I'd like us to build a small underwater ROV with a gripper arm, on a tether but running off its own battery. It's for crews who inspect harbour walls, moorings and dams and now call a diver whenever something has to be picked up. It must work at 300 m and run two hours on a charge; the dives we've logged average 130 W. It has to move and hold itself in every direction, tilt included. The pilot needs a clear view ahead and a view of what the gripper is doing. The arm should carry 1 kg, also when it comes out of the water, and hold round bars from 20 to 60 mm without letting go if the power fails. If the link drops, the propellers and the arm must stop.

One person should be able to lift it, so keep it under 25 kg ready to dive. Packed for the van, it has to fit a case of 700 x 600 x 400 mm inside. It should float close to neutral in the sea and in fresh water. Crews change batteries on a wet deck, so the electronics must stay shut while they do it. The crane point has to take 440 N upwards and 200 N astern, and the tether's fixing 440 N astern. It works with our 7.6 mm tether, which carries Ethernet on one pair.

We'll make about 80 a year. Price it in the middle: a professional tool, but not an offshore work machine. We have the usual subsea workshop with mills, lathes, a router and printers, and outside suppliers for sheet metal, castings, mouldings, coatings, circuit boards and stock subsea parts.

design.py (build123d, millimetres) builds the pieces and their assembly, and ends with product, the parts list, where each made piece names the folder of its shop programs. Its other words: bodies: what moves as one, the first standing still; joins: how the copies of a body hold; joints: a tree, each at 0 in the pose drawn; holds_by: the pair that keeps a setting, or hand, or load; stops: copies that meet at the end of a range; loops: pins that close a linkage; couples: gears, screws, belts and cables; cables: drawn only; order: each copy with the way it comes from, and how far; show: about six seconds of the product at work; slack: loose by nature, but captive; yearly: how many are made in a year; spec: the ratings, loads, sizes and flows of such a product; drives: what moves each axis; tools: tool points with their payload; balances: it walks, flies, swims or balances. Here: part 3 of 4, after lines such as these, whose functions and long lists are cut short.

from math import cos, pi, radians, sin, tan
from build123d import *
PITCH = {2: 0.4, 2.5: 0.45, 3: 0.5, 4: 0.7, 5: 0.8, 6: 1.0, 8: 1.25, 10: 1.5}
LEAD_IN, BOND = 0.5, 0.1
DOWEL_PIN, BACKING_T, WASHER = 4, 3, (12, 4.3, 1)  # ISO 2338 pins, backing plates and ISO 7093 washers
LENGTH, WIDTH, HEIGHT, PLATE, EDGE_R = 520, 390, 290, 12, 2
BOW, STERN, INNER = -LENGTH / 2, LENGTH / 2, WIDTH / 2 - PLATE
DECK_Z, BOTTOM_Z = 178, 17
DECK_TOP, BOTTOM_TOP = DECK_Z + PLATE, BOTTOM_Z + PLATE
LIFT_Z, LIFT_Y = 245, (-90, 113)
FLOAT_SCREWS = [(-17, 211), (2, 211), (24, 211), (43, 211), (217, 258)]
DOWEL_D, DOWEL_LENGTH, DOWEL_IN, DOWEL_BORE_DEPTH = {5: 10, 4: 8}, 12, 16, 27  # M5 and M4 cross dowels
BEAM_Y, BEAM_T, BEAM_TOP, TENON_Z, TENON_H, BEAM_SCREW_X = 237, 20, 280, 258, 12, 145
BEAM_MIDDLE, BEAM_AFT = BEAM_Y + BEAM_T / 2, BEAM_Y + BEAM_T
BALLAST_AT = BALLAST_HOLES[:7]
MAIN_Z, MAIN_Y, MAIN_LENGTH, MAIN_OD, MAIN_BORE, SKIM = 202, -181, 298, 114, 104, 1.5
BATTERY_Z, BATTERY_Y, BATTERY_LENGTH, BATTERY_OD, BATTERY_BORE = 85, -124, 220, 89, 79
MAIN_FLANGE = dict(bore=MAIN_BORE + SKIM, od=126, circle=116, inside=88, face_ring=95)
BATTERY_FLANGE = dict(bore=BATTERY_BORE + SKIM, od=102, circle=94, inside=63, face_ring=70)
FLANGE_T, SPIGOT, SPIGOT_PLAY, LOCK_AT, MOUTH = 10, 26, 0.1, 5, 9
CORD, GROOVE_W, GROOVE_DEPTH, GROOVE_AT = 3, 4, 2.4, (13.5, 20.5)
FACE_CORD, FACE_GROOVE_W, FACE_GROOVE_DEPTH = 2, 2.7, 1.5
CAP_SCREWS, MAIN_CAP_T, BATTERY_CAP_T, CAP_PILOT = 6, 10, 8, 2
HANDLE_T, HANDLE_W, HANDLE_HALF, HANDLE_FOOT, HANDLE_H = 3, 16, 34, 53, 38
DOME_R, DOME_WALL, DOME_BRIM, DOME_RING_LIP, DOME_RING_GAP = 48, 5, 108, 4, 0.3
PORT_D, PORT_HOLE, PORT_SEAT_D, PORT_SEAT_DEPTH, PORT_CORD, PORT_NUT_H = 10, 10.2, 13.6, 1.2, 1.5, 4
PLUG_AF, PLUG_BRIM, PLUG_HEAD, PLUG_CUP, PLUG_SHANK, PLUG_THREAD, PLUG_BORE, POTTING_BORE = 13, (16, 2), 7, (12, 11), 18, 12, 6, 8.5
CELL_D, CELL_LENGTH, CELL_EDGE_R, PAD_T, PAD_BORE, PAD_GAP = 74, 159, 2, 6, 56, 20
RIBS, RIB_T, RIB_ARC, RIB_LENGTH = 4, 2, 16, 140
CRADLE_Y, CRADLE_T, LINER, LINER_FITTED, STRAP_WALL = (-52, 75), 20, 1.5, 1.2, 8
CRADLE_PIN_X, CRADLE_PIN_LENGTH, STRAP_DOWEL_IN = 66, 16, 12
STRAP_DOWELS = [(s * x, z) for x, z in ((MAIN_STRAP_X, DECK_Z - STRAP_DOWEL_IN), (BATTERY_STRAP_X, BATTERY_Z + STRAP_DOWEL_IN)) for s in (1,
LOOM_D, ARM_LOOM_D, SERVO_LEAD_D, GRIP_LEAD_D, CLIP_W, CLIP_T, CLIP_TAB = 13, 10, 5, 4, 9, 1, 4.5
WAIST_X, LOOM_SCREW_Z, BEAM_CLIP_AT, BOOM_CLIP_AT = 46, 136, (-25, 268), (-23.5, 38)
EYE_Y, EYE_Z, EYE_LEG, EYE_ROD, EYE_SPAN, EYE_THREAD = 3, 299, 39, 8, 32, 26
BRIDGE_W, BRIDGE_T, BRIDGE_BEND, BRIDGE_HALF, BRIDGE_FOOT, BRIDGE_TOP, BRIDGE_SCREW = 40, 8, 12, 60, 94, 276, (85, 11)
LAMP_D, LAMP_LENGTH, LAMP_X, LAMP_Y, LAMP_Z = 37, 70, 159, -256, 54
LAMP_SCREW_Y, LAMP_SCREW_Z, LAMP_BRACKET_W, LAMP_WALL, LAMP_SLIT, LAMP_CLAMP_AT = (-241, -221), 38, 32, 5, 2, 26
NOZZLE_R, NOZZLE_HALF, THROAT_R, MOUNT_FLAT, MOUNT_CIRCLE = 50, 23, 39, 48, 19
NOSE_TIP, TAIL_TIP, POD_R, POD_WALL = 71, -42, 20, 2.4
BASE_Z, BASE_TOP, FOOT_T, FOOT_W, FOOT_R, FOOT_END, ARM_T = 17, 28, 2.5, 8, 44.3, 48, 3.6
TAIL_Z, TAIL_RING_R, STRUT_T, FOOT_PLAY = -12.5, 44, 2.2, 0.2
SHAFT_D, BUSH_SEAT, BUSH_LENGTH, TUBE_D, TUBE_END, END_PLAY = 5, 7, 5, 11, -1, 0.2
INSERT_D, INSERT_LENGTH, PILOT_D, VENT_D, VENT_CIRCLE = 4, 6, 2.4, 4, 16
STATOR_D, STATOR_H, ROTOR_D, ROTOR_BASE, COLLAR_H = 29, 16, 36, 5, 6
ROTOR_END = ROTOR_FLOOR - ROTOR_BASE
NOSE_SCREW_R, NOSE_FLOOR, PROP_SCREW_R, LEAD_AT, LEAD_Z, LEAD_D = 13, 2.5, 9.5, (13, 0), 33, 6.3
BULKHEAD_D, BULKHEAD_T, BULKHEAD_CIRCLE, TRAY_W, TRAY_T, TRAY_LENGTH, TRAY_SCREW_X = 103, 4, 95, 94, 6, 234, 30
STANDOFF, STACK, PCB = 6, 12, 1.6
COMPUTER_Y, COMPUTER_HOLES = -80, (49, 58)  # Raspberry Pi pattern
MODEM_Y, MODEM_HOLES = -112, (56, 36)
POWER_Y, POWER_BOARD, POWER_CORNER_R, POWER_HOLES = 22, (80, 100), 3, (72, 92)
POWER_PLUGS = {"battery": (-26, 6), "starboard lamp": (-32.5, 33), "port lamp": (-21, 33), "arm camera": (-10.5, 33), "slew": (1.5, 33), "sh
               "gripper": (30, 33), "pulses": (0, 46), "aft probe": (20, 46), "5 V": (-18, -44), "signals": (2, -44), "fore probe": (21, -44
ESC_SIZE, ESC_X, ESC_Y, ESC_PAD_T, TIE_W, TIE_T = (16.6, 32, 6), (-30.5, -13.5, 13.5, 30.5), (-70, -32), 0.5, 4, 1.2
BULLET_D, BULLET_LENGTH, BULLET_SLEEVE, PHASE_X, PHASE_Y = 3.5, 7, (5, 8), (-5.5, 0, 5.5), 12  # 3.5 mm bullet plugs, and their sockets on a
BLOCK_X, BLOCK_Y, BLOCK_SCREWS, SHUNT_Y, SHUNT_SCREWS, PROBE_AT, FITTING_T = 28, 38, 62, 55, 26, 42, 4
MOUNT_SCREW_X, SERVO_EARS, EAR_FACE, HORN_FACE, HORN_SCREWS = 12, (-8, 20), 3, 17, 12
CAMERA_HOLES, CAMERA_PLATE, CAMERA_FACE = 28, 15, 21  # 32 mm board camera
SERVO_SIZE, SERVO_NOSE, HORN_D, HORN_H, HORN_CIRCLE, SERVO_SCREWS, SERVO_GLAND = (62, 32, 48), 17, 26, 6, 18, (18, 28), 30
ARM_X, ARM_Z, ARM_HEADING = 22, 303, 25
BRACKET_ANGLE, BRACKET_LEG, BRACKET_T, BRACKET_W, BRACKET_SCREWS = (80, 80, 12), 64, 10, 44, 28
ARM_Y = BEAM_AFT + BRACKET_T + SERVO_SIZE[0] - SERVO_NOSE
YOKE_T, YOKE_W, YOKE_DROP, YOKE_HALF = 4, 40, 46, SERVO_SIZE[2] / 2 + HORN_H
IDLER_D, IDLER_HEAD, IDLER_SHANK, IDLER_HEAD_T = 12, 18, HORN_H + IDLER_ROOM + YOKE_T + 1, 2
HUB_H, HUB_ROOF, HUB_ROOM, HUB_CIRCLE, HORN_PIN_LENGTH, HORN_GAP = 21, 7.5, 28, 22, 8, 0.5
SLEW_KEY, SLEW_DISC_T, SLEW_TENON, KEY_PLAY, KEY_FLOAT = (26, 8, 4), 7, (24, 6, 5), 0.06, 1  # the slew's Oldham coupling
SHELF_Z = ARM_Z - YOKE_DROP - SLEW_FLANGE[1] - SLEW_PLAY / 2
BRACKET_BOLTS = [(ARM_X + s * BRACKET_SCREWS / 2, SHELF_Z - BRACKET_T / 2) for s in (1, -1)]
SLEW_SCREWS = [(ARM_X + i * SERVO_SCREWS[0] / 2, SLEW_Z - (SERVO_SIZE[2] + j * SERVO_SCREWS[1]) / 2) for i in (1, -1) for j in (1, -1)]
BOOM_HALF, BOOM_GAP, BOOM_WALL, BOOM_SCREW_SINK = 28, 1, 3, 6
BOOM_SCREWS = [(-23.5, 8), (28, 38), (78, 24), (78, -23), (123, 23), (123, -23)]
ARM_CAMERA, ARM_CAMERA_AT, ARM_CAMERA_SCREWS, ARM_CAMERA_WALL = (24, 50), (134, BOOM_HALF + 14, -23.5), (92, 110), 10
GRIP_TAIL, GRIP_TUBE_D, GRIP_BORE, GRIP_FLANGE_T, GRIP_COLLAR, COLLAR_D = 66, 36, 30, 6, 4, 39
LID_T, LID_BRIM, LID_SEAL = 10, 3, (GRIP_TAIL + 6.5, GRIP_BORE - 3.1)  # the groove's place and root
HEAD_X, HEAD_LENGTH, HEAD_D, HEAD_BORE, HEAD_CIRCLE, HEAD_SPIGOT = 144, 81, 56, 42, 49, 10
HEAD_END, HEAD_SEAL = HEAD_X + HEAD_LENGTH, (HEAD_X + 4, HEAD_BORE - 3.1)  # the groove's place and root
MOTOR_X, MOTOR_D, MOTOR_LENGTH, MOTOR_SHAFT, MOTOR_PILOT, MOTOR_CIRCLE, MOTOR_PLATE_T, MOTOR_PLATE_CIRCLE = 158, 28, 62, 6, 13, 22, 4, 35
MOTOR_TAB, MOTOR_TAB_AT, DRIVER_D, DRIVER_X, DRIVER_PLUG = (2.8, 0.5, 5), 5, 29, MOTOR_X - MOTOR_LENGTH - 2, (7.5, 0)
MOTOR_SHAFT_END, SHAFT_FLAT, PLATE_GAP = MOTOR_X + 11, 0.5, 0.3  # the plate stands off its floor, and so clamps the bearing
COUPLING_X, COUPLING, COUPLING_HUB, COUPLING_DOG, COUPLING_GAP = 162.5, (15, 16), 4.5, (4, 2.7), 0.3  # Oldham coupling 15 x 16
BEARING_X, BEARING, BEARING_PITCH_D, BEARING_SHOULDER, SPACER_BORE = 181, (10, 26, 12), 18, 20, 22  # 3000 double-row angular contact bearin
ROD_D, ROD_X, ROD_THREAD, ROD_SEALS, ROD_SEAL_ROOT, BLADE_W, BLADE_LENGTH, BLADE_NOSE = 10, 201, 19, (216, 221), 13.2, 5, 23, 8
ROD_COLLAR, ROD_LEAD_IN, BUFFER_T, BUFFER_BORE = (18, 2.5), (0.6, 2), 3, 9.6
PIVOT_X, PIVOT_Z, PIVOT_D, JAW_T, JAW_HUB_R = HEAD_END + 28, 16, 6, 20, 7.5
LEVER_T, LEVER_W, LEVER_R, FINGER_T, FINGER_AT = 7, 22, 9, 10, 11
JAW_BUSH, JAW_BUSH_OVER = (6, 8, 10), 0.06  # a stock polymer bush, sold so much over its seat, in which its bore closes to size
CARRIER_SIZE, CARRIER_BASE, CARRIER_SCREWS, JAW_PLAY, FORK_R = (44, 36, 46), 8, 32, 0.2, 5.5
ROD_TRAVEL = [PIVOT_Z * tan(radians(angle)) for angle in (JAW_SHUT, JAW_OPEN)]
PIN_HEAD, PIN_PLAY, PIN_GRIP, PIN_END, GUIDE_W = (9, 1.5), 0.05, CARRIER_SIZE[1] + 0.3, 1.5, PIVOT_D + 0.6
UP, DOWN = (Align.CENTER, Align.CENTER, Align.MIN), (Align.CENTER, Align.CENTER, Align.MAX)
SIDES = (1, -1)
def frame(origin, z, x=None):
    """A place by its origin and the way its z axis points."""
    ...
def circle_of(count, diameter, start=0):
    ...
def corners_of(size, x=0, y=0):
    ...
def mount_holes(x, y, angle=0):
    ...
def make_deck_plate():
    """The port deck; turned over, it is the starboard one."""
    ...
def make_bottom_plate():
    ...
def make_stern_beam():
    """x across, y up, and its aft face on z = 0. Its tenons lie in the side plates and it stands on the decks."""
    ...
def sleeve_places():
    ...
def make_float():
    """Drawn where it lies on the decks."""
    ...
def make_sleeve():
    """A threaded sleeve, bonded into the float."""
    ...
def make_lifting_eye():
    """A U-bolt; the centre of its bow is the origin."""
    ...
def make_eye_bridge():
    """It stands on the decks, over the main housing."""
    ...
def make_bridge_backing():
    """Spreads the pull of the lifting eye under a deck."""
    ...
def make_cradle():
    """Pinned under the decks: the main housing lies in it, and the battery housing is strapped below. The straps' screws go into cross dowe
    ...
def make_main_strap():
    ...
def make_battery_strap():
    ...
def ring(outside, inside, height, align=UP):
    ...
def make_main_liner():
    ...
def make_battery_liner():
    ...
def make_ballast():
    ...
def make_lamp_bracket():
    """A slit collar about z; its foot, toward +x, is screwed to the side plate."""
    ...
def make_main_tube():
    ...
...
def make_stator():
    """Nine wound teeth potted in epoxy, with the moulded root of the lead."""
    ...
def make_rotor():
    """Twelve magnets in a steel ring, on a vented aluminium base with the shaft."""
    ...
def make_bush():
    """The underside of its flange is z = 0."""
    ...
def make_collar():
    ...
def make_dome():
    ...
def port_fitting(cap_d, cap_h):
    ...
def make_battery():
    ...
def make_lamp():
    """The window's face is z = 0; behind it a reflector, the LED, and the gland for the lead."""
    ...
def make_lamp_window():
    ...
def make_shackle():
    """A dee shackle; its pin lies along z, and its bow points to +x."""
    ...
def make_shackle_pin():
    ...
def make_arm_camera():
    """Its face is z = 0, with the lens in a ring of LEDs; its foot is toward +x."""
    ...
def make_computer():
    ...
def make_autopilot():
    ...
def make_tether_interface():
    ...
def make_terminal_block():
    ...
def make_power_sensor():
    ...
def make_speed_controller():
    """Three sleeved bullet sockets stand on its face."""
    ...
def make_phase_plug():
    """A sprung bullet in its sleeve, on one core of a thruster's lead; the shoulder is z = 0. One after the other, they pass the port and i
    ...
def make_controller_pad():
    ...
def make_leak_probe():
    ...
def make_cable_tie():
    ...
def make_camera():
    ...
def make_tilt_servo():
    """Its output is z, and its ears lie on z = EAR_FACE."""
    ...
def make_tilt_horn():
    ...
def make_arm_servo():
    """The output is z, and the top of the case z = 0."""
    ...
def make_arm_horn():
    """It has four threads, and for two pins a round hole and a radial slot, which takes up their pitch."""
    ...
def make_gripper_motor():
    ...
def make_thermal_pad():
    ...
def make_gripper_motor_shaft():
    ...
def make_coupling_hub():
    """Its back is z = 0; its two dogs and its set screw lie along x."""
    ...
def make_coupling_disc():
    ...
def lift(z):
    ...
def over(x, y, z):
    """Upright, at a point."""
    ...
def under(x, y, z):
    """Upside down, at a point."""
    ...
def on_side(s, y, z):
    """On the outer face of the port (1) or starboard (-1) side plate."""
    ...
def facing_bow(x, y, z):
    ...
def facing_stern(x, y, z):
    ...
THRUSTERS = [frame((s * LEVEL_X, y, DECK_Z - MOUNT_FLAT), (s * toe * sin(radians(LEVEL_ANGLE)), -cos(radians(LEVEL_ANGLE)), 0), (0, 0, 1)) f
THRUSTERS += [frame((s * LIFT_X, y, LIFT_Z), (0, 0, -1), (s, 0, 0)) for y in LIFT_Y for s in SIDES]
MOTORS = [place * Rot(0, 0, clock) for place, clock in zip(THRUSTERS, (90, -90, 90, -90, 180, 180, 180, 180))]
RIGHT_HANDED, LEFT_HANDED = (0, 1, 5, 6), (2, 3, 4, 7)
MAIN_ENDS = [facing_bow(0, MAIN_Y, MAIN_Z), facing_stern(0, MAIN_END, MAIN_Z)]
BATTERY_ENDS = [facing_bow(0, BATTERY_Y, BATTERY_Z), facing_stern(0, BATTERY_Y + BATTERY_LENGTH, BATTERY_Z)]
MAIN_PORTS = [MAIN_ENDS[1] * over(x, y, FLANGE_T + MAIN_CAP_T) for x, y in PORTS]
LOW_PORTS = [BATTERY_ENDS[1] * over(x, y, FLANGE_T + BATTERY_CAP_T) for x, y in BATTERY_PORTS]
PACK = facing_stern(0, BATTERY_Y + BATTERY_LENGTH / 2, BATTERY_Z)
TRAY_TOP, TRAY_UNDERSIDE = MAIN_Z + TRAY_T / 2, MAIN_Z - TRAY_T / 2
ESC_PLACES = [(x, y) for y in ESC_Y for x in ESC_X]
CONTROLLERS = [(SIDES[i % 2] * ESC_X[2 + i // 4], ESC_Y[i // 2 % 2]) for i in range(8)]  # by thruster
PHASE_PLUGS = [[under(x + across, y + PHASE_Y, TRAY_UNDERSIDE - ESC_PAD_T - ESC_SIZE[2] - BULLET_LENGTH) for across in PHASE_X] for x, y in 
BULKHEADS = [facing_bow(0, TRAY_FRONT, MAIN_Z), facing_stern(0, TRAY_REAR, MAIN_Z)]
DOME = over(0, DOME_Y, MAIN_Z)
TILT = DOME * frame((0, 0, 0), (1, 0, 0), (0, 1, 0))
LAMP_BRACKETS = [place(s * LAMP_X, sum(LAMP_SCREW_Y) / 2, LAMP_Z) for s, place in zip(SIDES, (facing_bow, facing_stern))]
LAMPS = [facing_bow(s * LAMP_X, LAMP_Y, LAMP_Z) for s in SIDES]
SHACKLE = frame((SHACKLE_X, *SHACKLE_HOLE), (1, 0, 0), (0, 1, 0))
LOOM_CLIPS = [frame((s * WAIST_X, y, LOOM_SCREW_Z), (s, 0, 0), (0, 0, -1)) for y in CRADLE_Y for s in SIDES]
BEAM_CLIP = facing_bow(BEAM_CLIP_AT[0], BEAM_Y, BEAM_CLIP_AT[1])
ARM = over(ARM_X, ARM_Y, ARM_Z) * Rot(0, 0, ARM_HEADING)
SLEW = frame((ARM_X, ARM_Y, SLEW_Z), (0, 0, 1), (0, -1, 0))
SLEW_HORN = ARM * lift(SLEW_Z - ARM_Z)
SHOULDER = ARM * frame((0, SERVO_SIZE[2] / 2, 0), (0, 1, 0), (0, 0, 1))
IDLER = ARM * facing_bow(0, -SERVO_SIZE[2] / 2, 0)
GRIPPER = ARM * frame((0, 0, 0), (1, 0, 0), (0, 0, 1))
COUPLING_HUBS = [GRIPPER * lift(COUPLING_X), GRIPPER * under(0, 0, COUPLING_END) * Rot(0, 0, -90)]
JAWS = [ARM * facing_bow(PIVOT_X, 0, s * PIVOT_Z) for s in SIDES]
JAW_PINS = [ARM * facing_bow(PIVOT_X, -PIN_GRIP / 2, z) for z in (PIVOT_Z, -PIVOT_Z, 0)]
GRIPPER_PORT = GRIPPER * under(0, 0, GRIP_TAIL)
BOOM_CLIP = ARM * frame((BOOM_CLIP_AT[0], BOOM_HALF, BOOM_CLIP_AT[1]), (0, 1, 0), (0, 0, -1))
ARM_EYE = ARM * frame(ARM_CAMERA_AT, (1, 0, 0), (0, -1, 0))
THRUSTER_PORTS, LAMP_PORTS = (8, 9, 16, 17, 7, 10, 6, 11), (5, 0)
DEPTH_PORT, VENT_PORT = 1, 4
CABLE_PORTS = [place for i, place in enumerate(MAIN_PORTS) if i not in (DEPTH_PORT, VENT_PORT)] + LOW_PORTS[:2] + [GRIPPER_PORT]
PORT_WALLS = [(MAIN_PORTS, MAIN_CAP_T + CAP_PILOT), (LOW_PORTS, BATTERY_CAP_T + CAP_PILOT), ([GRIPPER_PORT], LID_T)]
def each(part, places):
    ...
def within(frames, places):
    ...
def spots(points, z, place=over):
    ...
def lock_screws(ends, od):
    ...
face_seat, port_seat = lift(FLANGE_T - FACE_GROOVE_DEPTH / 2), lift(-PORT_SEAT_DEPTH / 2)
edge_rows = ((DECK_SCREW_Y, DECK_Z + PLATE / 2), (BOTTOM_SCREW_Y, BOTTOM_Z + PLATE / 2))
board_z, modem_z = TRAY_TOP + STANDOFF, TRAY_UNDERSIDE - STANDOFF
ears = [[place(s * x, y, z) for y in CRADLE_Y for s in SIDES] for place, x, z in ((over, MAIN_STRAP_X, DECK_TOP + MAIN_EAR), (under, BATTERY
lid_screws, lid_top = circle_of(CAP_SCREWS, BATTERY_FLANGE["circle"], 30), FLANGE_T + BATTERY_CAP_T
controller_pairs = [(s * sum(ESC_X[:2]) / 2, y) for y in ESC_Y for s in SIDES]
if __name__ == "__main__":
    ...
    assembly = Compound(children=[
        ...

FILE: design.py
        *each(make_deck_plate(), [lift(DECK_Z), lift(DECK_TOP) * Rot(0, 180, 0)]),  # Deck plate
        lift(BOTTOM_Z) * make_bottom_plate(),  # Bottom plate-1
        facing_bow(0, BEAM_AFT, 0) * make_stern_beam(),  # Stern beam-1
        *each(cross_dowel(5), [over(s * (INNER - DOWEL_IN), y, z) for row, z in edge_rows for s in SIDES for y in row]
              + [frame((s * BEAM_SCREW_X, BEAM_MIDDLE, DECK_TOP + DOWEL_IN), (0, 1, 0), (0, 0, 1)) for s in SIDES]),  # Cross dowel
        *each(button_screw(5, 35), [on_side(s, y, z) for row, z in edge_rows for s in SIDES for y in row] + [under(s * BEAM_SCREW_X, BEAM_MIDDLE, DECK_Z) for s in SIDES]
              + [facing_bow(x, BEAM_Y - BACKING_T, z) for x, z in BRACKET_BOLTS]),  # Frame screw, thread lock
        *each(make_cradle(), [facing_bow(0, y, 0) for y in CRADLE_Y]),  # Cradle
        *each(dowel_pin(CRADLE_PIN_LENGTH), [over(s * CRADLE_PIN_X, y, DECK_Z - CRADLE_PIN_LENGTH / 2) for y in CRADLE_Y for s in SIDES]),  # Cradle pin
        *each(cross_dowel(4), [frame((x, y, z), (0, -1, 0), (0, 0, 1)) for y in CRADLE_Y for x, z in STRAP_DOWELS]),  # Strap dowel
        *each(make_main_strap(), [facing_bow(0, y, MAIN_Z) for y in CRADLE_Y]),  # Main strap
        *each(make_battery_strap(), [facing_bow(0, y, BATTERY_Z) * Rot(0, 0, 180) for y in CRADLE_Y]),  # Battery strap
        *each(make_main_liner(), [facing_bow(0, y, MAIN_Z) for y in CRADLE_Y]),  # Main liner
        *each(make_battery_liner(), [facing_bow(0, y, BATTERY_Z) for y in CRADLE_Y]),  # Battery liner
        *each(ring(*WASHER), ears[0] + ears[1]),  # Large washer
        *each(cap_screw(4, 50), within(ears[0], [lift(WASHER[2])])),  # Main strap screw
        *each(cap_screw(4, 35), within(ears[1], [lift(WASHER[2])])),  # Battery strap screw
        *each(make_ballast(), spots(BALLAST_AT, BOTTOM_TOP)),  # Ballast
        *each(button_screw(5, 20), spots(BALLAST_AT, BOTTOM_Z, under)),  # Ballast screw, thread lock
        *each(p_clip(LOOM_D), LOOM_CLIPS),  # Loom clip
        BOOM_CLIP * p_clip(2 * GRIP_LEAD_D),  # Boom clip-1
        BEAM_CLIP * p_clip(ARM_LOOM_D),  # Beam clip-1
        *each(button_screw(4, 10), within(LOOM_CLIPS + [BOOM_CLIP, BEAM_CLIP], [lift(2 * CLIP_T)])),  # Clip screw
        lift(0) * make_float(),  # Float-1
        *each(make_sleeve(), sleeve_places()),  # Float sleeve
        *each(button_screw(4, 25), [on_side(s, y, z) for s in SIDES for y, z in FLOAT_SCREWS]),  # Float screw, thread lock
        over(0, EYE_Y, DECK_TOP) * make_eye_bridge(),  # Eye bridge-1
        over(0, EYE_Y, EYE_Z) * make_lifting_eye(),  # Lifting eye-1

        *each(nut(EYE_ROD, 13, 6.8), [place(s * EYE_SPAN / 2, EYE_Y, z) for place, z in ((over, BRIDGE_TOP), (under, BRIDGE_TOP - BRIDGE_T)) for s in SIDES]),  # Eye nut
        *each(button_screw(4, 30), spots(corners_of([2 * v for v in BRIDGE_SCREW], 0, EYE_Y), DECK_TOP + BRIDGE_T)),  # Bridge screw
        *each(make_bridge_backing(), [under(s * BRIDGE_SCREW[0], EYE_Y, DECK_Z) for s in SIDES]),  # Bridge backing
        *each(nut(4, 7, 5), spots(corners_of([2 * v for v in BRIDGE_SCREW], 0, EYE_Y), DECK_Z - BACKING_T, under)),  # Bridge nut
        *each(make_lamp_bracket(), LAMP_BRACKETS),  # Lamp bracket
        *each(make_lamp(), LAMPS),  # Lamp
        *each(make_lamp_window(), within(LAMPS, [lift(-1)])),  # Lamp window
        *each(button_screw(4, 20), [on_side(s, y, LAMP_SCREW_Z) for s in SIDES for y in LAMP_SCREW_Y]),  # Lamp bracket screw
        *each(button_screw(4, 20), within(LAMP_BRACKETS, [frame((-10, LAMP_CLAMP_AT, 0), (-1, 0, 0))])),  # Lamp clamp screw
        SHACKLE * make_shackle(),  # Tether shackle-1
        SHACKLE * make_shackle_pin(),  # Shackle pin-1

        *each(make_nozzle(), THRUSTERS),  # Nozzle
        *each(ring(INSERT_D, 3, INSERT_LENGTH, DOWN), within(THRUSTERS, [frame((MOUNT_FLAT, y, z), (1, 0, 0)) for y, z in mount_holes(0, 0)])),  # Nozzle insert
        *each(make_tail_cone(), within(THRUSTERS, [under(0, 0, TAIL_Z)])),  # Tail cone
        *each(make_stator_base(), MOTORS),  # Stator base
        *each(make_bush(), within(MOTORS, [lift(BASE_TOP), under(0, 0, TUBE_END)])),  # Shaft bush
        *each(make_stator(), MOTORS),  # Thruster stator
        *each(make_rotor(), MOTORS),  # Thruster rotor
        *each(make_collar(), within(MOTORS, [lift(BASE_TOP + 1)])),  # Shaft collar
        *each(set_screw(3, 4), within(MOTORS, [frame((-SHAFT_D / 2 - 4, 0, BASE_TOP + 1 + COLLAR_H / 2), (-1, 0, 0))])),  # Collar screw
        *each(make_nose_cone(), within(MOTORS, [lift(BASE_TOP)])),  # Nose cone
        *each(tapping_screw(2.9, 9.5), within(MOTORS, [over(0, s * NOSE_SCREW_R, BASE_TOP + NOSE_FLOOR) for s in SIDES])),  # Nose screw
        *each(make_right_propeller(), [MOTORS[i] for i in RIGHT_HANDED]),  # Right propeller
        *each(make_left_propeller(), [MOTORS[i] for i in LEFT_HANDED]),  # Left propeller
        *each(button_screw(3, 6), within(MOTORS, spots(circle_of(2, 2 * PROP_SCREW_R), ROTOR_END - POD_WALL, under))),  # Propeller screw
        *each(tapping_screw(2.9, 9.5), within(THRUSTERS, spots(circle_of(4, 2 * FOOT_R, 45), BASE_Z + FOOT_T))),  # Base screw
        *each(button_screw(3, 18), within(THRUSTERS, [frame((MOUNT_FLAT + PLATE, y, z), (1, 0, 0)) for y, z in mount_holes(0, 0)])),  # Thruster screw

        facing_stern(0, MAIN_Y, MAIN_Z) * make_main_tube(),  # Main tube-1
        *each(make_main_flange(), MAIN_ENDS),  # Main flange
        *each(o_ring(100, CORD), within(MAIN_ENDS, [lift(-z) for z in GROOVE_AT])),  # Main O-ring
        *each(o_ring(MAIN_FLANGE["face_ring"], FACE_CORD), within(MAIN_ENDS, [face_seat])),  # Main face O-ring
        MAIN_ENDS[0] * lift(FLANGE_T) * make_dome(),  # Dome-1
        MAIN_ENDS[0] * lift(FLANGE_T) * make_dome_ring(),  # Dome ring-1
        MAIN_ENDS[1] * lift(FLANGE_T) * make_rear_cap(),  # Rear cap-1
        *each(button_screw(3, 16), [*within(MAIN_ENDS[:1], spots(circle_of(CAP_SCREWS, MAIN_FLANGE["circle"], 30), FLANGE_T + DOME_WALL + DOME_RING_LIP)),
                                    *within(BATTERY_ENDS[:1], spots(lid_screws, lid_top)),
                                    *within(BATTERY_ENDS[1:], [over(x, y, lid_top + HANDLE_T * (abs(x) < 1)) for x, y in lid_screws]),
                                    *within(MAIN_ENDS[1:], spots(circle_of(CAP_SCREWS, MAIN_FLANGE["circle"], 30), FLANGE_T + MAIN_CAP_T))]),  # Cap screw
        *each(button_screw(3, 8), lock_screws(MAIN_ENDS, MAIN_OD) + lock_screws(BATTERY_ENDS, BATTERY_OD)),  # Lock screw
        *each(make_penetrator(), CABLE_PORTS),  # Penetrator
        *each(make_potting(), CABLE_PORTS),  # Potting
        MAIN_PORTS[DEPTH_PORT] * port_fitting(10, 3),  # Depth sensor-1
        *each(port_fitting(12, 13), [MAIN_PORTS[VENT_PORT], LOW_PORTS[2]]),  # Vent plug
        *each(o_ring(PORT_D, PORT_CORD), within(MAIN_PORTS + LOW_PORTS + [GRIPPER_PORT], [port_seat])),  # Port O-ring
        *each(nut(PORT_D, PLUG_AF, PORT_NUT_H), [port * under(0, 0, -wall) for ports, wall in PORT_WALLS for port in ports]),  # Port nut
        facing_stern(0, BATTERY_Y, BATTERY_Z) * make_battery_tube(),  # Battery tube-1
        *each(make_battery_flange(), BATTERY_ENDS),  # Battery flange
        *each(o_ring(75, CORD), within(BATTERY_ENDS, [lift(-z) for z in GROOVE_AT])),  # Battery O-ring
        *each(o_ring(BATTERY_FLANGE["face_ring"], FACE_CORD), within(BATTERY_ENDS, [face_seat])),  # Battery face O-ring
        BATTERY_ENDS[0] * lift(FLANGE_T) * make_battery_front_cap(),  # Battery front cap-1
        BATTERY_ENDS[1] * lift(FLANGE_T) * make_battery_rear_cap(),  # Battery rear cap-1
        BATTERY_ENDS[1] * lift(lid_top) * Rot(0, 0, 90) * make_battery_handle(),  # Battery handle-1
        PACK * make_battery(),  # Battery-1
        *each(make_battery_rib(), [PACK * Rot(0, 0, 360 * (i + 0.5) / RIBS - RIB_ARC / 2) for i in range(RIBS)]),  # Battery rib
        PACK * make_pull_strap(),  # Pull strap-1
        *each(make_battery_pad(), within(BATTERY_ENDS, [under(0, 0, -SPIGOT) * Rot(0, 0, angle) for angle in (0, 180)])),  # Battery pad

        lift(MAIN_Z) * make_tray(),  # Tray-1
        *each(make_bulkhead(), BULKHEADS),  # Bulkhead
        *each(button_screw(3, 12), within(BULKHEADS, [over(s * TRAY_SCREW_X, 0, BULKHEAD_T) for s in SIDES])),  # Bulkhead screw
        *each(button_screw(3, 10), within(BULKHEADS[1:], spots(circle_of(4, BULKHEAD_CIRCLE, 45), 0, under)) + spots(power_part_holes(), TRAY_UNDERSIDE - FITTING_T, under)
              + within(BULKHEADS, [under(0, -PROBE_AT, -FITTING_T)]) + within(BULKHEADS[:1], [over(s * MOUNT_SCREW_X, 0, BULKHEAD_T + FITTING_T) for s in SIDES])),  # Tray screw
        *each(standoff(STANDOFF), spots(board_holes(), TRAY_TOP) + spots(modem_holes(), TRAY_UNDERSIDE, under)),  # Standoff
        *each(standoff(STACK), spots(board_holes()[:4], board_z + PCB)),  # Stack standoff
        over(0, COMPUTER_Y, board_z) * Rot(0, 0, 180) * make_computer(),  # Computer-1
        over(0, COMPUTER_Y, board_z + PCB + STACK) * make_autopilot(),  # Autopilot board-1
        under(0, MODEM_Y, modem_z) * make_tether_interface(),  # Tether board-1
        over(0, POWER_Y, board_z) * make_power_board(),  # Power board-1
        *each(cap_screw(2.5, 5), spots(board_holes()[:4], board_z + 2 * PCB + STACK) + spots(board_holes()[4:], board_z + PCB)
              + spots(modem_holes(), modem_z - PCB, under)),  # Board screw
        *each(make_controller_pad(), spots(controller_pairs, TRAY_UNDERSIDE, under)),  # Controller pad
        *each(make_speed_controller(), [under(x, y, TRAY_UNDERSIDE - ESC_PAD_T) * Rot(0, 0, 180) for x, y in ESC_PLACES]),  # Speed controller
        *each(make_phase_plug(), sum(PHASE_PLUGS, [])),  # Phase plug
        *each(make_cable_tie(), spots(controller_pairs, MAIN_Z - (ESC_PAD_T + ESC_SIZE[2]) / 2)),  # Cable tie
        *each(make_terminal_block(), [under(s * BLOCK_X, BLOCK_Y, TRAY_UNDERSIDE) for s in SIDES]),  # Terminal block
        under(0, SHUNT_Y, TRAY_UNDERSIDE) * make_power_sensor(),  # Power sensor-1
        *each(make_leak_probe(), within(BULKHEADS, [under(0, -PROBE_AT, 0)])),  # Leak probe
        DOME * make_camera_mount(),  # Camera mount-1
        TILT * make_tilt_servo(),  # Tilt servo-1
        TILT * make_tilt_horn(),  # Tilt horn-1
        *each(tapping_screw(2.2, 6.5), [TILT * over(x, 0, EAR_FACE + 2) for x in SERVO_EARS]
              + [DOME * facing_bow(x, -CAMERA_FACE - PCB, z) for x, z in corners_of((CAMERA_HOLES, CAMERA_HOLES))]),  # Camera screw
        DOME * make_camera_cradle(),  # Camera cradle-1
        *each(cap_screw(2, 6), within([TILT], spots(circle_of(2, HORN_SCREWS, 90), HORN_FACE + 3))),  # Cradle screw
        DOME * facing_bow(0, -CAMERA_FACE, 0) * make_camera(),  # Camera-1

        *each(make_arm_servo(), [SLEW, SHOULDER]),  # Arm servo
        *each(make_arm_horn(), [SLEW_HORN, SHOULDER]),  # Servo horn
        frame((ARM_X, BEAM_AFT, SHELF_Z), (0, 0, -1), (-1, 0, 0)) * make_slew_bracket(),  # Slew bracket-1
        facing_bow(0, BEAM_Y, 0) * make_bracket_backing(),  # Bracket backing-1
        *each(button_screw(4, 40), [facing_bow(x, BEAM_Y - BACKING_T, z) for x, z in SLEW_SCREWS]),  # Servo screw, thread lock
        *each(make_slew_bush(), [over(ARM_X, ARM_Y, SHELF_Z), under(ARM_X, ARM_Y, SHELF_Z - BRACKET_T)]),  # Slew bush
        ARM * lift(-YOKE_DROP) * make_slew_hub(),  # Slew hub-1
        SLEW_HORN * lift(HORN_H) * make_slew_key(),  # Slew key-1
        *each(dowel_pin(HORN_PIN_LENGTH), within([SLEW_HORN], spots(circle_of(2, HORN_CIRCLE), HORN_H + SLEW_KEY[2], under))),  # Key pin
        SLEW_HORN * lift(HORN_H) * make_slew_disc(),  # Slew disc-1
        *each(dowel_pin(HORN_PIN_LENGTH), within([ARM], spots(circle_of(2, HORN_CIRCLE), YOKE_T - YOKE_DROP, under))),  # Hub pin
        ARM * make_yoke(),  # Yoke-1
        *each(button_screw(4, 10), within([ARM], spots(circle_of(4, HUB_CIRCLE, 45), YOKE_T - YOKE_DROP))),  # Yoke screw
        *each(dowel_pin(HORN_PIN_LENGTH), within([SHOULDER], spots(circle_of(2, HORN_CIRCLE), HORN_H + YOKE_T, under))),  # Horn pin
        *each(button_screw(3, 8), within([SHOULDER], spots(circle_of(4, HORN_CIRCLE, 45), HORN_H + YOKE_T))),  # Horn screw
        IDLER * make_idler_bush(),  # Idler bush-1
        IDLER * lift(IDLER_SHANK + IDLER_HEAD_T) * button_screw(5, 25),  # Idler screw-1
        ARM * make_horn_boom_half(),  # Horn boom half-1
        ARM * make_idler_boom_half(),  # Idler boom half-1
        *each(nut(4, 7, 5), [ARM * facing_stern(x, BOOM_HALF - BOOM_SCREW_SINK, z) for x, z in BOOM_SCREWS]
              + [ARM * facing_bow(BOOM_CLIP_AT[0], BOOM_HALF - BOOM_WALL, BOOM_CLIP_AT[1])]),  # Boom nut
        *each(cap_screw(4, 50), [ARM * facing_bow(x, BOOM_SCREW_SINK - BOOM_HALF, z) for x, z in BOOM_SCREWS]),  # Boom screw
        ARM_EYE * make_arm_camera(),  # Arm camera-1
        *each(cap_screw(3, 16), [ARM * facing_bow(x, BOOM_HALF - ARM_CAMERA_WALL, ARM_CAMERA_AT[2]) for x in ARM_CAMERA_SCREWS]),  # Arm camera screw
        GRIPPER * make_motor_tube(),  # Motor tube-1
        GRIPPER * make_motor_lid(),  # Motor lid-1
        GRIPPER * lift(LID_SEAL[0]) * o_ring(26.5, 2),  # Lid O-ring-1
        GRIPPER * lift(HEAD_SEAL[0]) * o_ring(38.5, 2),  # Head O-ring-1
        GRIPPER * make_gripper_head(),  # Gripper head-1
        *each(cap_screw(3, 16), within([GRIPPER], spots(circle_of(4, HEAD_CIRCLE, 45), HEAD_X - GRIP_FLANGE_T, under))),  # Head screw
        GRIPPER * make_gripper_motor(),  # Gripper motor-1
        GRIPPER * make_gripper_motor_shaft(),  # Gripper motor shaft-1
        GRIPPER * under(0, 0, DRIVER_X) * make_gripper_board(),  # Gripper board-1
        GRIPPER * lift(DRIVER_X) * make_thermal_pad(),  # Thermal pad-1
        GRIPPER * make_motor_plate(),  # Motor plate-1
        *each(countersunk_m3(8), within([GRIPPER], spots(circle_of(2, MOTOR_CIRCLE, 45), MOTOR_X + MOTOR_PLATE_T))),  # Motor screw
        *each(cap_screw(3, 12), within([GRIPPER], spots(circle_of(4, MOTOR_PLATE_CIRCLE), MOTOR_X, under))),  # Motor plate screw
        GRIPPER * make_bearing_spacer(),  # Bearing spacer-1
        GRIPPER * lift(BEARING_X) * ring(BEARING[1], BEARING_PITCH_D + 0.1, BEARING[2]),  # Bearing outer ring-1
        GRIPPER * lift(BEARING_X) * ring(BEARING_PITCH_D, BEARING[0], BEARING[2]),  # Bearing inner ring-1
        GRIPPER * Rot(0, 0, 90) * make_lead_screw(),  # Lead screw-1
        *each(make_coupling_hub(), COUPLING_HUBS),  # Coupling hub
        GRIPPER * lift(COUPLING_X + COUPLING[1] / 2) * make_coupling_disc(),  # Coupling disc-1
        *each(set_screw(3, 4), within(COUPLING_HUBS, [frame((MOTOR_SHAFT / 2 - SHAFT_FLAT + 4, 0, COUPLING_HUB / 2), (1, 0, 0))])),  # Hub screw
        GRIPPER * lift(BEARING_X + BEARING[2]) * ring(12, 6.4, 1.6),  # Bearing washer-1
        GRIPPER * lift(BEARING_X + BEARING[2] + 1.6) * nut(6, 10, 3),  # Bearing nut-1
        GRIPPER * make_push_rod(),  # Push rod-1
        GRIPPER * lift(ROD_X + ROD_COLLAR[1]) * ring(ROD_COLLAR[0], BUFFER_BORE, BUFFER_T),  # Rod buffer-1
        *each(o_ring(9.5, 2), [GRIPPER * lift(z) for z in ROD_SEALS]),  # Rod O-ring
        ARM * make_jaw_carrier(),  # Jaw carrier-1
        *each(button_screw(4, 20), within([GRIPPER], spots(circle_of(2, CARRIER_SCREWS), HEAD_END + CARRIER_BASE))),  # Carrier screw
        JAWS[0] * make_upper_jaw(),  # Upper jaw-1
        JAWS[1] * make_lower_jaw(),  # Lower jaw-1
        *each(ring(JAW_BUSH[1] + JAW_BUSH_OVER, JAW_BUSH[0], JAW_BUSH[2]), within(JAWS, [lift(0), under(0, 0, 0)])),  # Jaw bush
        *each(make_slide_block(), [ARM * place(PIVOT_X, s * JAW_T / 2, 0) for s, place in zip(SIDES, (facing_bow, facing_stern))]),  # Slide block
        *each(make_jaw_pin(), JAW_PINS),  # Jaw pin
        *each(make_circlip(), within(JAW_PINS, [under(0, 0, -PIN_GRIP) * Rot(0, 0, 180)])),  # Pin clip
    ])


# ---------------------------------------------------------------- the product
def point(place, x=0, y=0, z=0):
    return [round(v, 3) for v in (place * Location((x, y, z))).position]


def way(place, x=0, y=0, z=1):
    return [round(b - a, 5) for a, b in zip(place.position, (place * Location((x, y, z))).position)]


def copies(name, first, last=None):
    return [f"{name}-{i}" for i in range(first, (last or first) + 1)]


def share(name, count, i):
    """The copies of a piece that belong to the i-th of several equal units."""
    return copies(name, count * i + 1, count * (i + 1))


def put(names, side=None, travel=60, **more):
    return {"put": [names] if isinstance(names, str) else names, **({"from": side, "travel": travel} if side else {}), **more}


def group(name, steps):
    return {"group": name, "steps": steps}


def thread(size, start, end, male=False):
    return {"male": male, "d": size, "pitch": PITCH[size], "from": list(start), "to": list(end)}


def made(name, material, finish, **more):
    return {name: {"folder": more.pop("folder", name.lower().replace(" ", "_")), "material": material, "finish": finish, **more}}


def stainless(note="", **standards):
    return {name.replace("_", " ") + note: {"bought": standard, "material": "stainless steel 316", "finish": "stainless steel"} for name, standard in standards.items()}


def unit(name, catalogue, finish, material, grams, **more):
    return {name: {"bought": catalogue, "finish": finish, "material": material, "grams": grams, **more}}


PORT, STARBOARD, AFT, AHEAD, ABOVE, BELOW = [1, 0, 0], [-1, 0, 0], [0, 1, 0], [0, -1, 0], [0, 0, 1], [0, 0, -1]
OUT, BACK, IDLER_SIDE, HORN_SIDE = way(ARM, 1, 0, 0), way(ARM, -1, 0, 0), way(ARM, 0, -1, 0), way(ARM, 0, 1, 0)
THRUSTER_NAMES = [f"{where} {side} propeller" for where in ("bow", "stern", "fore lift", "aft lift") for side in ("port", "starboard")]
PROPELLERS = {i: f"{hand} propeller-{n + 1}" for hand, which in (("Right", RIGHT_HANDED), ("Left", LEFT_HANDED)) for n, i in enumerate(which)}
SLIDE_BLOCKS = [(name, point(ARM, PIVOT_X, s * (JAW_T - LEVER_T) / 2), axis) for name, s, axis in zip(("upper", "lower"), SIDES, (BELOW, ABOVE))]
SCREW_RANGE = [round(360 * travel / PITCH[6]) for travel in ROD_TRAVEL]


def spin(degrees, which):
    """Propellers that push together turn by their hands."""
    return {THRUSTER_NAMES[i]: degrees if i in RIGHT_HANDED else -degrees for i in which}


def thruster_steps(i):
    place, nose, tail = MOTORS[i], way(MOTORS[i]), way(MOTORS[i], z=-1)
    one = lambda name: f"{name}-{i + 1}"
    front_bush, rear_bush = share("Shaft bush", 2, i)
    return group(f"thruster {i + 1}", [
        group(f"nozzle {i + 1}", [put(one("Nozzle")), put(share("Nozzle insert", 4, i), way(THRUSTERS[i], 1, 0, 0), 10)]),
        put(one("Stator base")), put(front_bush, nose, 10), put(rear_bush, tail, 10), put(one("Thruster stator"), tail, 45),
        put(one("Thruster rotor"), tail, 45), put(one("Shaft collar"), nose, 15), put(one("Collar screw"), way(place, -1, 0, 0), 20),
        put(one("Nose cone"), nose, 15), put(share("Nose screw", 2, i), nose, 45), put(PROPELLERS[i], tail, 30),
        put(share("Propeller screw", 2, i), tail, 12), put(f"@nozzle {i + 1}", tail, 45), put(share("Base screw", 4, i), nose, 20), put(one("Tail cone"), tail, 15)])


def port_steps(ports, leads, fittings, out, inward):
    """Each penetrator comes potted on its lead. Its nut is tightened from inside with a 13 mm socket, over the loose cores, and gets thread lock."""
    return [put(copies("Port O-ring", *ports), out, 10), *[put(f"@penetrator {i}", out, 40) for i in range(leads[0], leads[1] + 1)],
            *[put(fitting, out, 40) for fitting in fittings], put(copies("Port nut", *ports), inward, 15)]


def flange_steps(kind, i, out, inward):
    """A flange gets its two radial O-rings and its face O-ring."""
    inner, outer = share(f"{kind} O-ring", 2, i)
    return [put(f"{kind} flange-{i + 1}"), put(inner, inward, 20), put(outer, inward, 15), put(f"{kind} face O-ring-{i + 1}", out, 10)]


def lock_steps(i, ends):
    return [put(name, way(ends[i % 2], s, 0, 0), 15) for name, s in zip(share("Lock screw", 2, i), SIDES)]


# All O-rings and their bores and the slew disc get silicone grease, and the lead screw gets lithium grease with PTFE.
# The battery is reached from the stern: vent open, two lock screws out, the rear end drawn by its handle, and the pack by its strap. The float comes off for work in the main housing.
ORDER = [
    *[thruster_steps(i) for i in range(8)],
    *[group(f"penetrator {i}", [put(f"Penetrator-{i}"), put(f"Potting-{i}", in_place="poured")]) for i in range(1, len(CABLE_PORTS) + 1)],
    group("tray", [
        put("Tray-1"), put(copies("Controller pad", 1, 4), BELOW, 15), put(copies("Speed controller", 1, 8), BELOW, 15), put(copies("Cable tie", 1, 4), in_place="tied"),
        put([*copies("Terminal block", 1, 2), "Power sensor-1"], BELOW, 15), put(copies("Tray screw", 5, 10), BELOW, 25),
        put(copies("Standoff", 9, 12), BELOW, 15), put("Tether board-1", BELOW, 15), put(copies("Board screw", 9, 12), BELOW, 25),
        put(copies("Standoff", 1, 8), ABOVE, 15), put(["Computer-1", "Power board-1"], ABOVE, 15),
        put(copies("Stack standoff", 1, 4), ABOVE, 25), put("Autopilot board-1", ABOVE, 15), put(copies("Board screw", 1, 8), ABOVE, 25),
        group("front bulkhead", [put("Bulkhead-1"), put("Leak probe-1", AFT, 10), put("Tray screw-11", AFT, 15)]),
        group("rear bulkhead", [put("Bulkhead-2"), put("Leak probe-2", AHEAD, 10), put("Tray screw-12", AHEAD, 15)]),
        put("@front bulkhead", AHEAD, 20), put(copies("Bulkhead screw", 1, 2), AHEAD, 15), put("@rear bulkhead", AFT, 20), put(copies("Bulkhead screw", 3, 4), AFT, 15),
        put("Camera mount-1", AHEAD, 20), put(copies("Tray screw", 13, 14), AHEAD, 70),
        put(["Tilt servo-1", "Tilt horn-1"], PORT, 25), put(copies("Camera screw", 1, 2), PORT, 15),
        put("Camera cradle-1", PORT, 45), put(copies("Cradle screw", 1, 2), PORT, 15), put("Camera-1", AHEAD, 15), put(copies("Camera screw", 3, 6), AHEAD, 25)]),

    group("rear cap", [put("Rear cap-1"), *port_steps((1, 19), (1, 17), ["Depth sensor-1", "Vent plug-1"], AFT, AHEAD)]),
    group("rear end", [
        *flange_steps("Main", 1, AFT, AHEAD), put("@rear cap", AFT, 30), put(copies("Cap screw", 19, 24), AFT, 30),
        put("@tray", AHEAD, 20), put(copies("Tray screw", 1, 4), AHEAD, 15), put(copies("Phase plug", 1, 24), BELOW, 15)]),
    group("dome end", [
        *flange_steps("Main", 0, AHEAD, AFT), put("Dome-1", AHEAD, 20), put("Dome ring-1", AHEAD, 60), put(copies("Cap screw", 1, 6), AHEAD, 50)]),
    group("main housing", [
        put("Main tube-1"), put("Main liner-1", AHEAD, 150), put("Main liner-2", AFT, 60), put("@rear end", AFT, 360), *lock_steps(1, MAIN_ENDS),
        put("@dome end", AHEAD, 90), *lock_steps(0, MAIN_ENDS)]),
    group("battery front end", [
        *flange_steps("Battery", 0, AHEAD, AFT), put("Battery front cap-1", AHEAD, 15), put(copies("Cap screw", 7, 12), AHEAD, 20), put(copies("Battery pad", 1, 2), AFT, 15)]),
    group("battery cap", [put("Battery rear cap-1"), *port_steps((20, 22), (18, 19), ["Vent plug-2"], AFT, AHEAD)]),
    group("battery rear end", [
        *flange_steps("Battery", 1, AFT, AHEAD), put("@battery cap", AFT, 25), put("Battery handle-1", AFT, 30), put(copies("Cap screw", 13, 18), AFT, 50),
        put(copies("Battery pad", 3, 4), AHEAD, 15)]),
    group("battery", [put("Battery-1"), put("Pull strap-1", in_place="wound"),
                      *[put(f"Battery rib-{i}", way(PACK, x, y, 0), 15) for i, (x, y) in enumerate(circle_of(RIBS, 2, 180 / RIBS), 1)]]),
    group("battery housing", [
        put("Battery tube-1"), put("Battery liner-1", AHEAD, 90), put("Battery liner-2", AFT, 70), put("@battery front end", AHEAD, 45), *lock_steps(2, BATTERY_ENDS),
        put("@battery", AFT, 200), put("@battery rear end", AFT, 45), *lock_steps(3, BATTERY_ENDS)]),
    group("eye", [put("Lifting eye-1"), put(copies("Eye nut", 1, 2), BELOW, 24), put("Eye bridge-1", BELOW, 20), put(copies("Eye nut", 3, 4), BELOW, 14)]),
    group("slew bracket", [put("Slew bracket-1"), put("Slew bush-1", ABOVE, 10), put("Slew bush-2", BELOW, 10)]),
    group("yoke", [put("Yoke-1"), put(copies("Hub pin", 1, 2), BELOW, 15), put(copies("Horn pin", 1, 2), HORN_SIDE, 15)]),
    group("slew key", [put("Slew key-1"), put(copies("Key pin", 1, 2), BELOW, 15)]),
    group("slew drive", [put(["Arm servo-1", "Servo horn-1"]), put("@slew key", ABOVE, 15), put("Slew disc-1", ABOVE, 15)]),
    group("stern", [
        put("Stern beam-1"), put(copies("Cross dowel", 19, 20), AFT, 20), put("@slew bracket", AFT, 15), put("Bracket backing-1", AHEAD, 10),
        put(copies("Frame screw, thread lock", 21, 22), AHEAD, 40), put("Slew hub-1", BELOW, 25), put("@yoke", ABOVE, 20), put(copies("Yoke screw", 1, 4), ABOVE, 70),
        put("@slew drive", BELOW, 70), put(copies("Servo screw, thread lock", 1, 4), AHEAD, 45)]),
    group("bottom", [
        put("Bottom plate-1"), put(copies("Cross dowel", 13, 18), ABOVE, 15), put(copies("Ballast", 1, len(BALLAST_AT)), ABOVE, 15),
        put(copies("Ballast screw, thread lock", 1, len(BALLAST_AT)), BELOW, 30)]),
    *[group(f"deck {i + 1}", [put(f"Deck plate-{i + 1}"), put(share("Cross dowel", 6, i), ABOVE, 15)]) for i in range(2)],
    *[group(f"cradle {i + 1}", [put(f"Cradle-{i + 1}"), put(share("Strap dowel", 4, i), AHEAD, 20), put(share("Cradle pin", 2, i), ABOVE, 15)]) for i in range(2)],
    *[group(f"lamp {i + 1}", [put(f"Lamp bracket-{i + 1}"), put([f"Lamp-{i + 1}", f"Lamp window-{i + 1}"], AHEAD, 80), put(f"Lamp clamp screw-{i + 1}", inboard, 25)])
      for i, inboard in enumerate((STARBOARD, PORT))],
    group("float", [put("Float-1"), put(copies("Float sleeve", 1, 5), PORT, 20), put(copies("Float sleeve", 6, 10), STARBOARD, 20)]),
    group("grip drive", [
        put(["Gripper motor-1", "Gripper motor shaft-1"]), put("Thermal pad-1", BACK, 10), put("Gripper board-1", BACK, 10), put("Motor plate-1", OUT, 20),
        put(copies("Motor screw", 1, 2), OUT, 15), put("Coupling hub-1", OUT, 15), put("Hub screw-1", ABOVE, 25), put("Coupling disc-1", OUT, 10)]),
    group("push rod", [put("Push rod-1"), put("Rod buffer-1", OUT, 65)]),
    group("grip screw", [
        put("Lead screw-1"), put(["Bearing outer ring-1", "Bearing inner ring-1"], OUT, 40), put("Bearing washer-1", OUT, 25), put("Bearing nut-1", OUT, 25),
        put("Coupling hub-2", BACK, 15), put("Hub screw-2", way(COUPLING_HUBS[1], 1, 0, 0), 25), put("@push rod", OUT, 20)]),
    *[group(name.lower(), [put(f"{name}-1"), put(f"Jaw bush-{2 * i + 1}", IDLER_SIDE, 15), put(f"Jaw bush-{2 * i + 2}", HORN_SIDE, 15), put(f"Slide block-{i + 1}", side, 15)])
      for i, (name, side) in enumerate((("Upper jaw", HORN_SIDE), ("Lower jaw", IDLER_SIDE)))],
    group("motor tube", [put("Motor tube-1"), put("Head O-ring-1", OUT, 10)]),
    group("motor lid", [put("Motor lid-1"), put("Lid O-ring-1", OUT, 10), *port_steps((23, 23), (20, 20), [], BACK, OUT)]),
    group("gripper", [
        put("Gripper head-1"), put("Rod O-ring-1", OUT, 15), put("Rod O-ring-2", OUT, 10), put("@grip screw", BACK, 125), put("Bearing spacer-1", BACK, 45),
        put("@grip drive", BACK, 40), put(copies("Motor plate screw", 1, 4), BACK, 80),
        put("@motor tube", BACK, 65), put(copies("Head screw", 1, 4), BACK, 20), put("@motor lid", BACK, 25), put("Jaw carrier-1", OUT, 40),
        put(copies("Carrier screw", 1, 2), OUT, 45), put("@upper jaw", OUT, 40), put("@lower jaw", BELOW, 40),
        put(copies("Jaw pin", 1, 3), IDLER_SIDE, 45), put(copies("Pin clip", 1, 3), OUT, 12)]),
    group("boom", [
        put("Horn boom half-1"), put(copies("Boom nut", 1, 6), HORN_SIDE, 15), put("Boom nut-7", IDLER_SIDE, 30), put("Boom clip-1", HORN_SIDE, 15), put("Clip screw-5", HORN_SIDE, 20),
        put("Arm camera-1", HORN_SIDE, 15), put(copies("Arm camera screw", 1, 2), IDLER_SIDE, 40), put(["Arm servo-2", "Servo horn-2"], IDLER_SIDE, 40),
        put("@gripper", IDLER_SIDE, 40), put("Idler boom half-1", IDLER_SIDE, 40), put(copies("Boom screw", 1, 6), IDLER_SIDE, 60)]),
    put("@deck 1"), put("@cradle 1", BELOW, 30), put("@cradle 2", BELOW, 30), put("@deck 2", ABOVE, 30),
    put("@main housing", ABOVE, 80), put(copies("Main strap", 1, 2), ABOVE, 90), put(copies("Large washer", 1, 4), ABOVE, 10), put(copies("Main strap screw", 1, 4), ABOVE, 70),
    put("@battery housing", BELOW, 60), put(copies("Battery strap", 1, 2), BELOW, 60), put(copies("Large washer", 5, 8), BELOW, 10), put(copies("Battery strap screw", 1, 4), BELOW, 45),
    put("@eye", ABOVE, 90), put(copies("Bridge screw", 1, 4), ABOVE, 35), put(copies("Bridge backing", 1, 2), BELOW, 15), put(copies("Bridge nut", 1, 4), BELOW, 15),
    put("@stern", ABOVE, 40), put(copies("Frame screw, thread lock", 19, 20), BELOW, 40),
    *[step for i in range(4) for step in (put(f"@thruster {i + 1}", BELOW, 30), put(share("Thruster screw", 4, i), ABOVE, 25))],
    *[step for i, place in enumerate(LOOM_CLIPS, 1) for step in (put(f"Loom clip-{i}", way(place), 40), put(f"Clip screw-{i}", way(place), 40))],
    put("Beam clip-1", AHEAD, 15), put("Clip screw-6", AHEAD, 20),
    put("Side plate-1", PORT, 20), put(copies("Frame screw, thread lock", 1, 6), PORT, 40), put("@bottom", BELOW, 40), put(copies("Frame screw, thread lock", 13, 15), PORT, 40),
    put("Side plate-2", STARBOARD, 20), put([*copies("Frame screw, thread lock", 7, 12), *copies("Frame screw, thread lock", 16, 18)], STARBOARD, 40),
    *[step for i in range(4, 8) for step in (put(f"@thruster {i + 1}", ABOVE, 130), put(share("Thruster screw", 4, i), (PORT, STARBOARD)[i % 2], 25))],
    *[step for i, side in enumerate((PORT, STARBOARD)) for step in (put(f"@lamp {i + 1}", AHEAD, 95), put(share("Lamp bracket screw", 2, i), side, 25))],
    put("@float", ABOVE, 140), put(copies("Float screw, thread lock", 1, 5), PORT, 30), put(copies("Float screw, thread lock", 6, 10), STARBOARD, 30),
    put("Tether shackle-1", AFT, 25), put("Shackle pin-1", PORT, 30),
    put("@boom", path=[way(ARM, 0, YOKE_T - HORN_PIN_LENGTH - LEAD_IN, 0), [0, 0, 70]]), put(copies("Horn screw", 1, 4), HORN_SIDE, 15),
    put("Idler bush-1", IDLER_SIDE, 15), put("Idler screw-1", IDLER_SIDE, 25),
]


def lead(d, finish, corners, bodies=("frame",)):
    """A cable along straight runs with bends of a little over three diameters. bodies: what carries each corner; the last holds for the rest."""
    ends = [Vector(*c) for c in corners]
    on = [bodies[min(i, len(bodies) - 1)] for i in range(len(ends))]
    ways = [(b - a).normalized() for a, b in zip(ends, ends[1:])]
    through = [(on[0], ends[0], ways[0])]
    for body, corner, before, after in zip(on[1:], ends[1:], ways, ways[1:]):
        leg = 3.2 * d * tan(radians(before.get_angle(after)) / 2)
        through += [(body, corner - before * leg, before), (body, corner + after * leg, after)]
    through.append((on[-1], ends[-1], ways[-1]))
    return {"d": d, "finish": f"{finish} rubber", "through": [[body, [round(v, 2) for v in at], [round(v, 3) for v in to]] for body, at, to in through]}


def cores(d, colours, corners):
    """Loose cores that lie side by side."""
    return [lead(d, colour, [(x + d * (i - (len(colours) - 1) / 2), y, z) for x, y, z in corners]) for i, colour in enumerate(colours)]


def bundle(d, colours, corners, bodies=("frame",)):
    """Cores that lie round a line, as they do in a penetrator."""
    count, ends = len(colours), [Vector(*c) for c in corners]
    first, last = (ends[1] - ends[0]).normalized(), (ends[-1] - ends[-2]).normalized()
    shifts = [Vector(u, v, v) for u, v in circle_of(count, d / sin(pi / count))]
    return [lead(d, colour, [ends[0] + shift - first * shift.dot(first), *[p + shift for p in ends[1:-1]], ends[-1] + shift - last * shift.dot(last)], bodies)
            for colour, shift in zip(colours, shifts)]


def in_loom(s, y, across, up):
    """A point in line with the P-clips on the cradles."""
    x, _, z = point(LOOM_CLIPS[0], *clip_eye(LOOM_D))
    return s * (x + across), y, z + up


def in_clip(place, bore, along, shift):
    """A point in line with a P-clip's loop; shift: from the loop's middle, away from the screw and away from the wall."""
    x, _, z = clip_eye(bore)
    return point(place, x + shift[0], along, z + shift[1])


def into_port(i, y):
    """The last run of a lead: from y, straight into the rear cap's penetrator."""
    x, _, z = point(MAIN_PORTS[i])
    return [(x, y, z), point(MAIN_PORTS[i], z=SPLICE)]


def inside(x, y, z):
    """A point in the main housing, measured from its axis."""
    return x, y, MAIN_Z + z


def from_port(i):
    return [point(MAIN_PORTS[i], z=SPLICE), point(MAIN_PORTS[i], z=-PLUG_SHANK - 8)]


def down_to_plug(name, z=24):
    x, y = POWER_PLUGS[name]
    return [inside(x, POWER_Y + y, z), (x, POWER_Y + y, TRAY_TOP + STANDOFF + PCB)]


def thruster_lead(i):
    """Out of the motor's notch and under the deck to the stern; the forward ones run through the P-clips on the cradles."""
    s, root = SIDES[i % 2], point(MOTORS[i], LEAD_AT[0] + LEAD_D / 2, 0, LEAD_Z)
    out = lambda r: point(MOTORS[i], r, 0, LEAD_Z)
    low, high = (lambda y: in_loom(s, y, -1, -LEAD_D / 2)), (lambda y: in_loom(s, y, -1, LEAD_D / 2))
    route, turn = [([out(74), low(-120), low(192)], 192), ([out(72), (s * 42, 148, 144), (s * 24, 176, 142), (s * 22, 204, 142)], 204),
                   ([out(41), (s * 94, LIFT_Y[0], 148), high(-82), high(182)], 182),
                   ([out(41), (s * 94, LIFT_Y[1], 152), (s * 60, 150, 146), (s * 58, 196, 146)], 196)][i // 2]
    return lead(LEAD_D, "black", [root, *route, *into_port(THRUSTER_PORTS[i], turn)])


def on_header(y, z=42):
    """Down onto the autopilot's pulse outputs."""
    return [inside(15, COMPUTER_Y + y, z), inside(15, COMPUTER_Y + y, AUTOPILOT_TOP + 8)]


def on_sockets(y, z):
    """Down onto the autopilot's row of sockets."""
    return [inside(-16, COMPUTER_Y + y, z), inside(-16, COMPUTER_Y + y, AUTOPILOT_TOP + 5)]


def phase_cores(i):
    """From the penetrator under the terminal blocks, then apart, each to its plug; those of the forward controllers pass under the aft ones' plugs."""
    x, y = CONTROLLERS[i]
    lane, low = (0.75 * x, -34) if y == ESC_Y[0] else (x, -31.5)
    wires = []
    for colour, (u, v), across, plug in zip(("blue", "green", "white"), circle_of(3, 2.4, 210), PHASE_X, PHASE_PLUGS[i]):
        together = [*from_port(THRUSTER_PORTS[i]), inside(lane, 98, -21), inside(lane, 14, -21), inside(lane, -2, low)]
        wires.append(lead(2, colour, [*[(px + u, py, pz + v) for px, py, pz in together], inside(x + across, y + PHASE_Y, low), point(plug, z=BULLET_SLEEVE[1])]))
    return wires


def controller_leads(i):
    """Phases to the penetrator, plus and minus to the terminal blocks, and the pulse lead round the tray's edge to the autopilot."""
    s, (x, y) = SIDES[i % 2], CONTROLLERS[i]
    face, bus, between = -TRAY_T / 2 - ESC_PAD_T - ESC_SIZE[2], BLOCK_Y - 20 + 10 * (i // 2), PHASE_X[2] / 2
    return [*phase_cores(i),
            *[lead(2.4, colour, [inside(pole * BLOCK_X + 4 * s, bus, -16), inside(pole * BLOCK_X + 4 * s, bus, -27), inside(x + between * pole, -10, -27),
                                 inside(x + between * pole, y + 4, -27), inside(x + between * pole, y + 4, face)])
              for pole, colour in ((1, "red"), (-1, "black"))],
            lead(1.5, "white", [inside(x, y - 10, face), inside(x, y - 10, -17), inside(s * 44, y - 10, -17), inside(s * 49, y - 10, -6), inside(s * 49, y - 10, 6),
                                inside(s * 41, y - 10, 28), inside(s * 27, y - 10, 41), *on_header(2.5 * i - 14)])]


def board_lead(port, plug, lane, colours=("red", "black", "yellow"), d=1.4):
    return bundle(d, colours, [*from_port(port), inside(lane[0], 98, lane[1]), *down_to_plug(plug, lane[1])])


def arm_lead(d, on_boom, loop, shift, port):
    """Along the boom, then in a loop that is long enough for the whole of slew and shoulder and too short for any propeller, and through the clip on the stern beam."""
    run = [in_clip(BEAM_CLIP, ARM_LOOM_D, z - BEAM_CLIP_AT[1], shift) for z in (326, point(MAIN_PORTS[port])[2])]
    return lead(d, "black", [*on_boom, *loop, *run, *into_port(port, 180)], ["boom"] * len(on_boom) + ["frame"])


def patch_lead(d, colour, socket, corners, bodies=("frame",)):
    """A lead and its plug, which stands in one of the computer's sockets and reaches through the front bulkhead."""
    face, boot = (inside(socket[0], y, socket[1]) for y in (SOCKETS_Y, BOOT_Y))
    return [lead(8, colour, [face, boot]), lead(d, colour, [*corners, inside(socket[0], BOOT_Y - 3.3 * d, socket[1]), boot], bodies)]


SPLICE = PLUG_HEAD + PLUG_CUP[1] + 1  # a lead's jacket reaches into the potting, but is drawn to end at its face
GRIP_CORES = ("red", "black", "white", "blue")
BOARD_TOP = TRAY_T / 2 + STANDOFF + PCB
AUTOPILOT_TOP = BOARD_TOP + STACK + PCB
SOCKETS_Y, BOOT_Y, JACK_Y = COMPUTER_Y - 52.5, COMPUTER_Y - 77, MODEM_Y - 22
PACK_END = BATTERY_Y + (BATTERY_LENGTH + CELL_LENGTH) / 2

# Supply rails
#   14.8 V, 90 A: battery (its own protection, thermistor and fuse) -> an 8 AWG lead and two penetrators for each pole -> power sensor -> plus and minus terminal blocks.
#   Its XT90 plug is the isolator; the leads behind it lie in a coil, so that the rear end draws 100 mm out and a hand reaches the plug.
#   14.8 V, 15 A: terminal blocks -> XT30 on the power board -> a fuse in a holder for each lamp (2 A), the arm camera (1 A) and the 5 V converter (3 A).
#   14.8 V, 8 A, arm rail: a transistor on the power board, on only while the autopilot is armed -> a fuse for each servo (5 A) and for the gripper (3 A).
#   5 V, 3 A: power board -> computer, and by USB the camera and the tether interface; power board -> autopilot and tilt servo. 3.3 V from the autopilot feeds the depth sensor.
# Loads
#   Thrusters 1 to 8, 24 A each, capped at 80 A in all: a 30 A speed controller each on 14 AWG, three 16 AWG phases in a 6.3 mm lead that end in 40 A bullet plugs, pulses from the autopilot.
#   Slew and shoulder servos, 3 A each, with their own encoders: three-core leads to the power board, which passes on the autopilot's pulses.
#   Gripper motor, limited to 1.8 A: H-bridge on the gripper board, four-core lead to the power board. Lamps, 1 A each: three-core leads, dimmed by pulses.
#   Arm camera with its LEDs, 0.25 A: one pair to the power board, one to the computer's USB. Camera: USB to the computer. Tilt servo: autopilot.
#   Depth sensor (I2C) and power sensor: autopilot. Leak probes: power board. Tether: one pair to the tether interface, Ethernet to the computer.
#   The stop is at the surface: disarming, or a lost link, switches the arm rail off and ends the thrusters' pulses, without which their controllers shut down.
CABLES = [
    *[thruster_lead(i) for i in range(8)],
    *[wire for i in range(8) for wire in controller_leads(i)],
    *[lead(5, "black", [point(LAMPS[i], z=-LAMP_LENGTH - 12), (s * LAMP_X, -156, LAMP_Z), in_loom(s, -110, 3.7, 0), in_loom(s, 100, 3.7, 0), (s * 70, 176, 134),
                        (s * 60, 200, 176), *into_port(LAMP_PORTS[i], 200)])
      for i, s in enumerate(SIDES)],
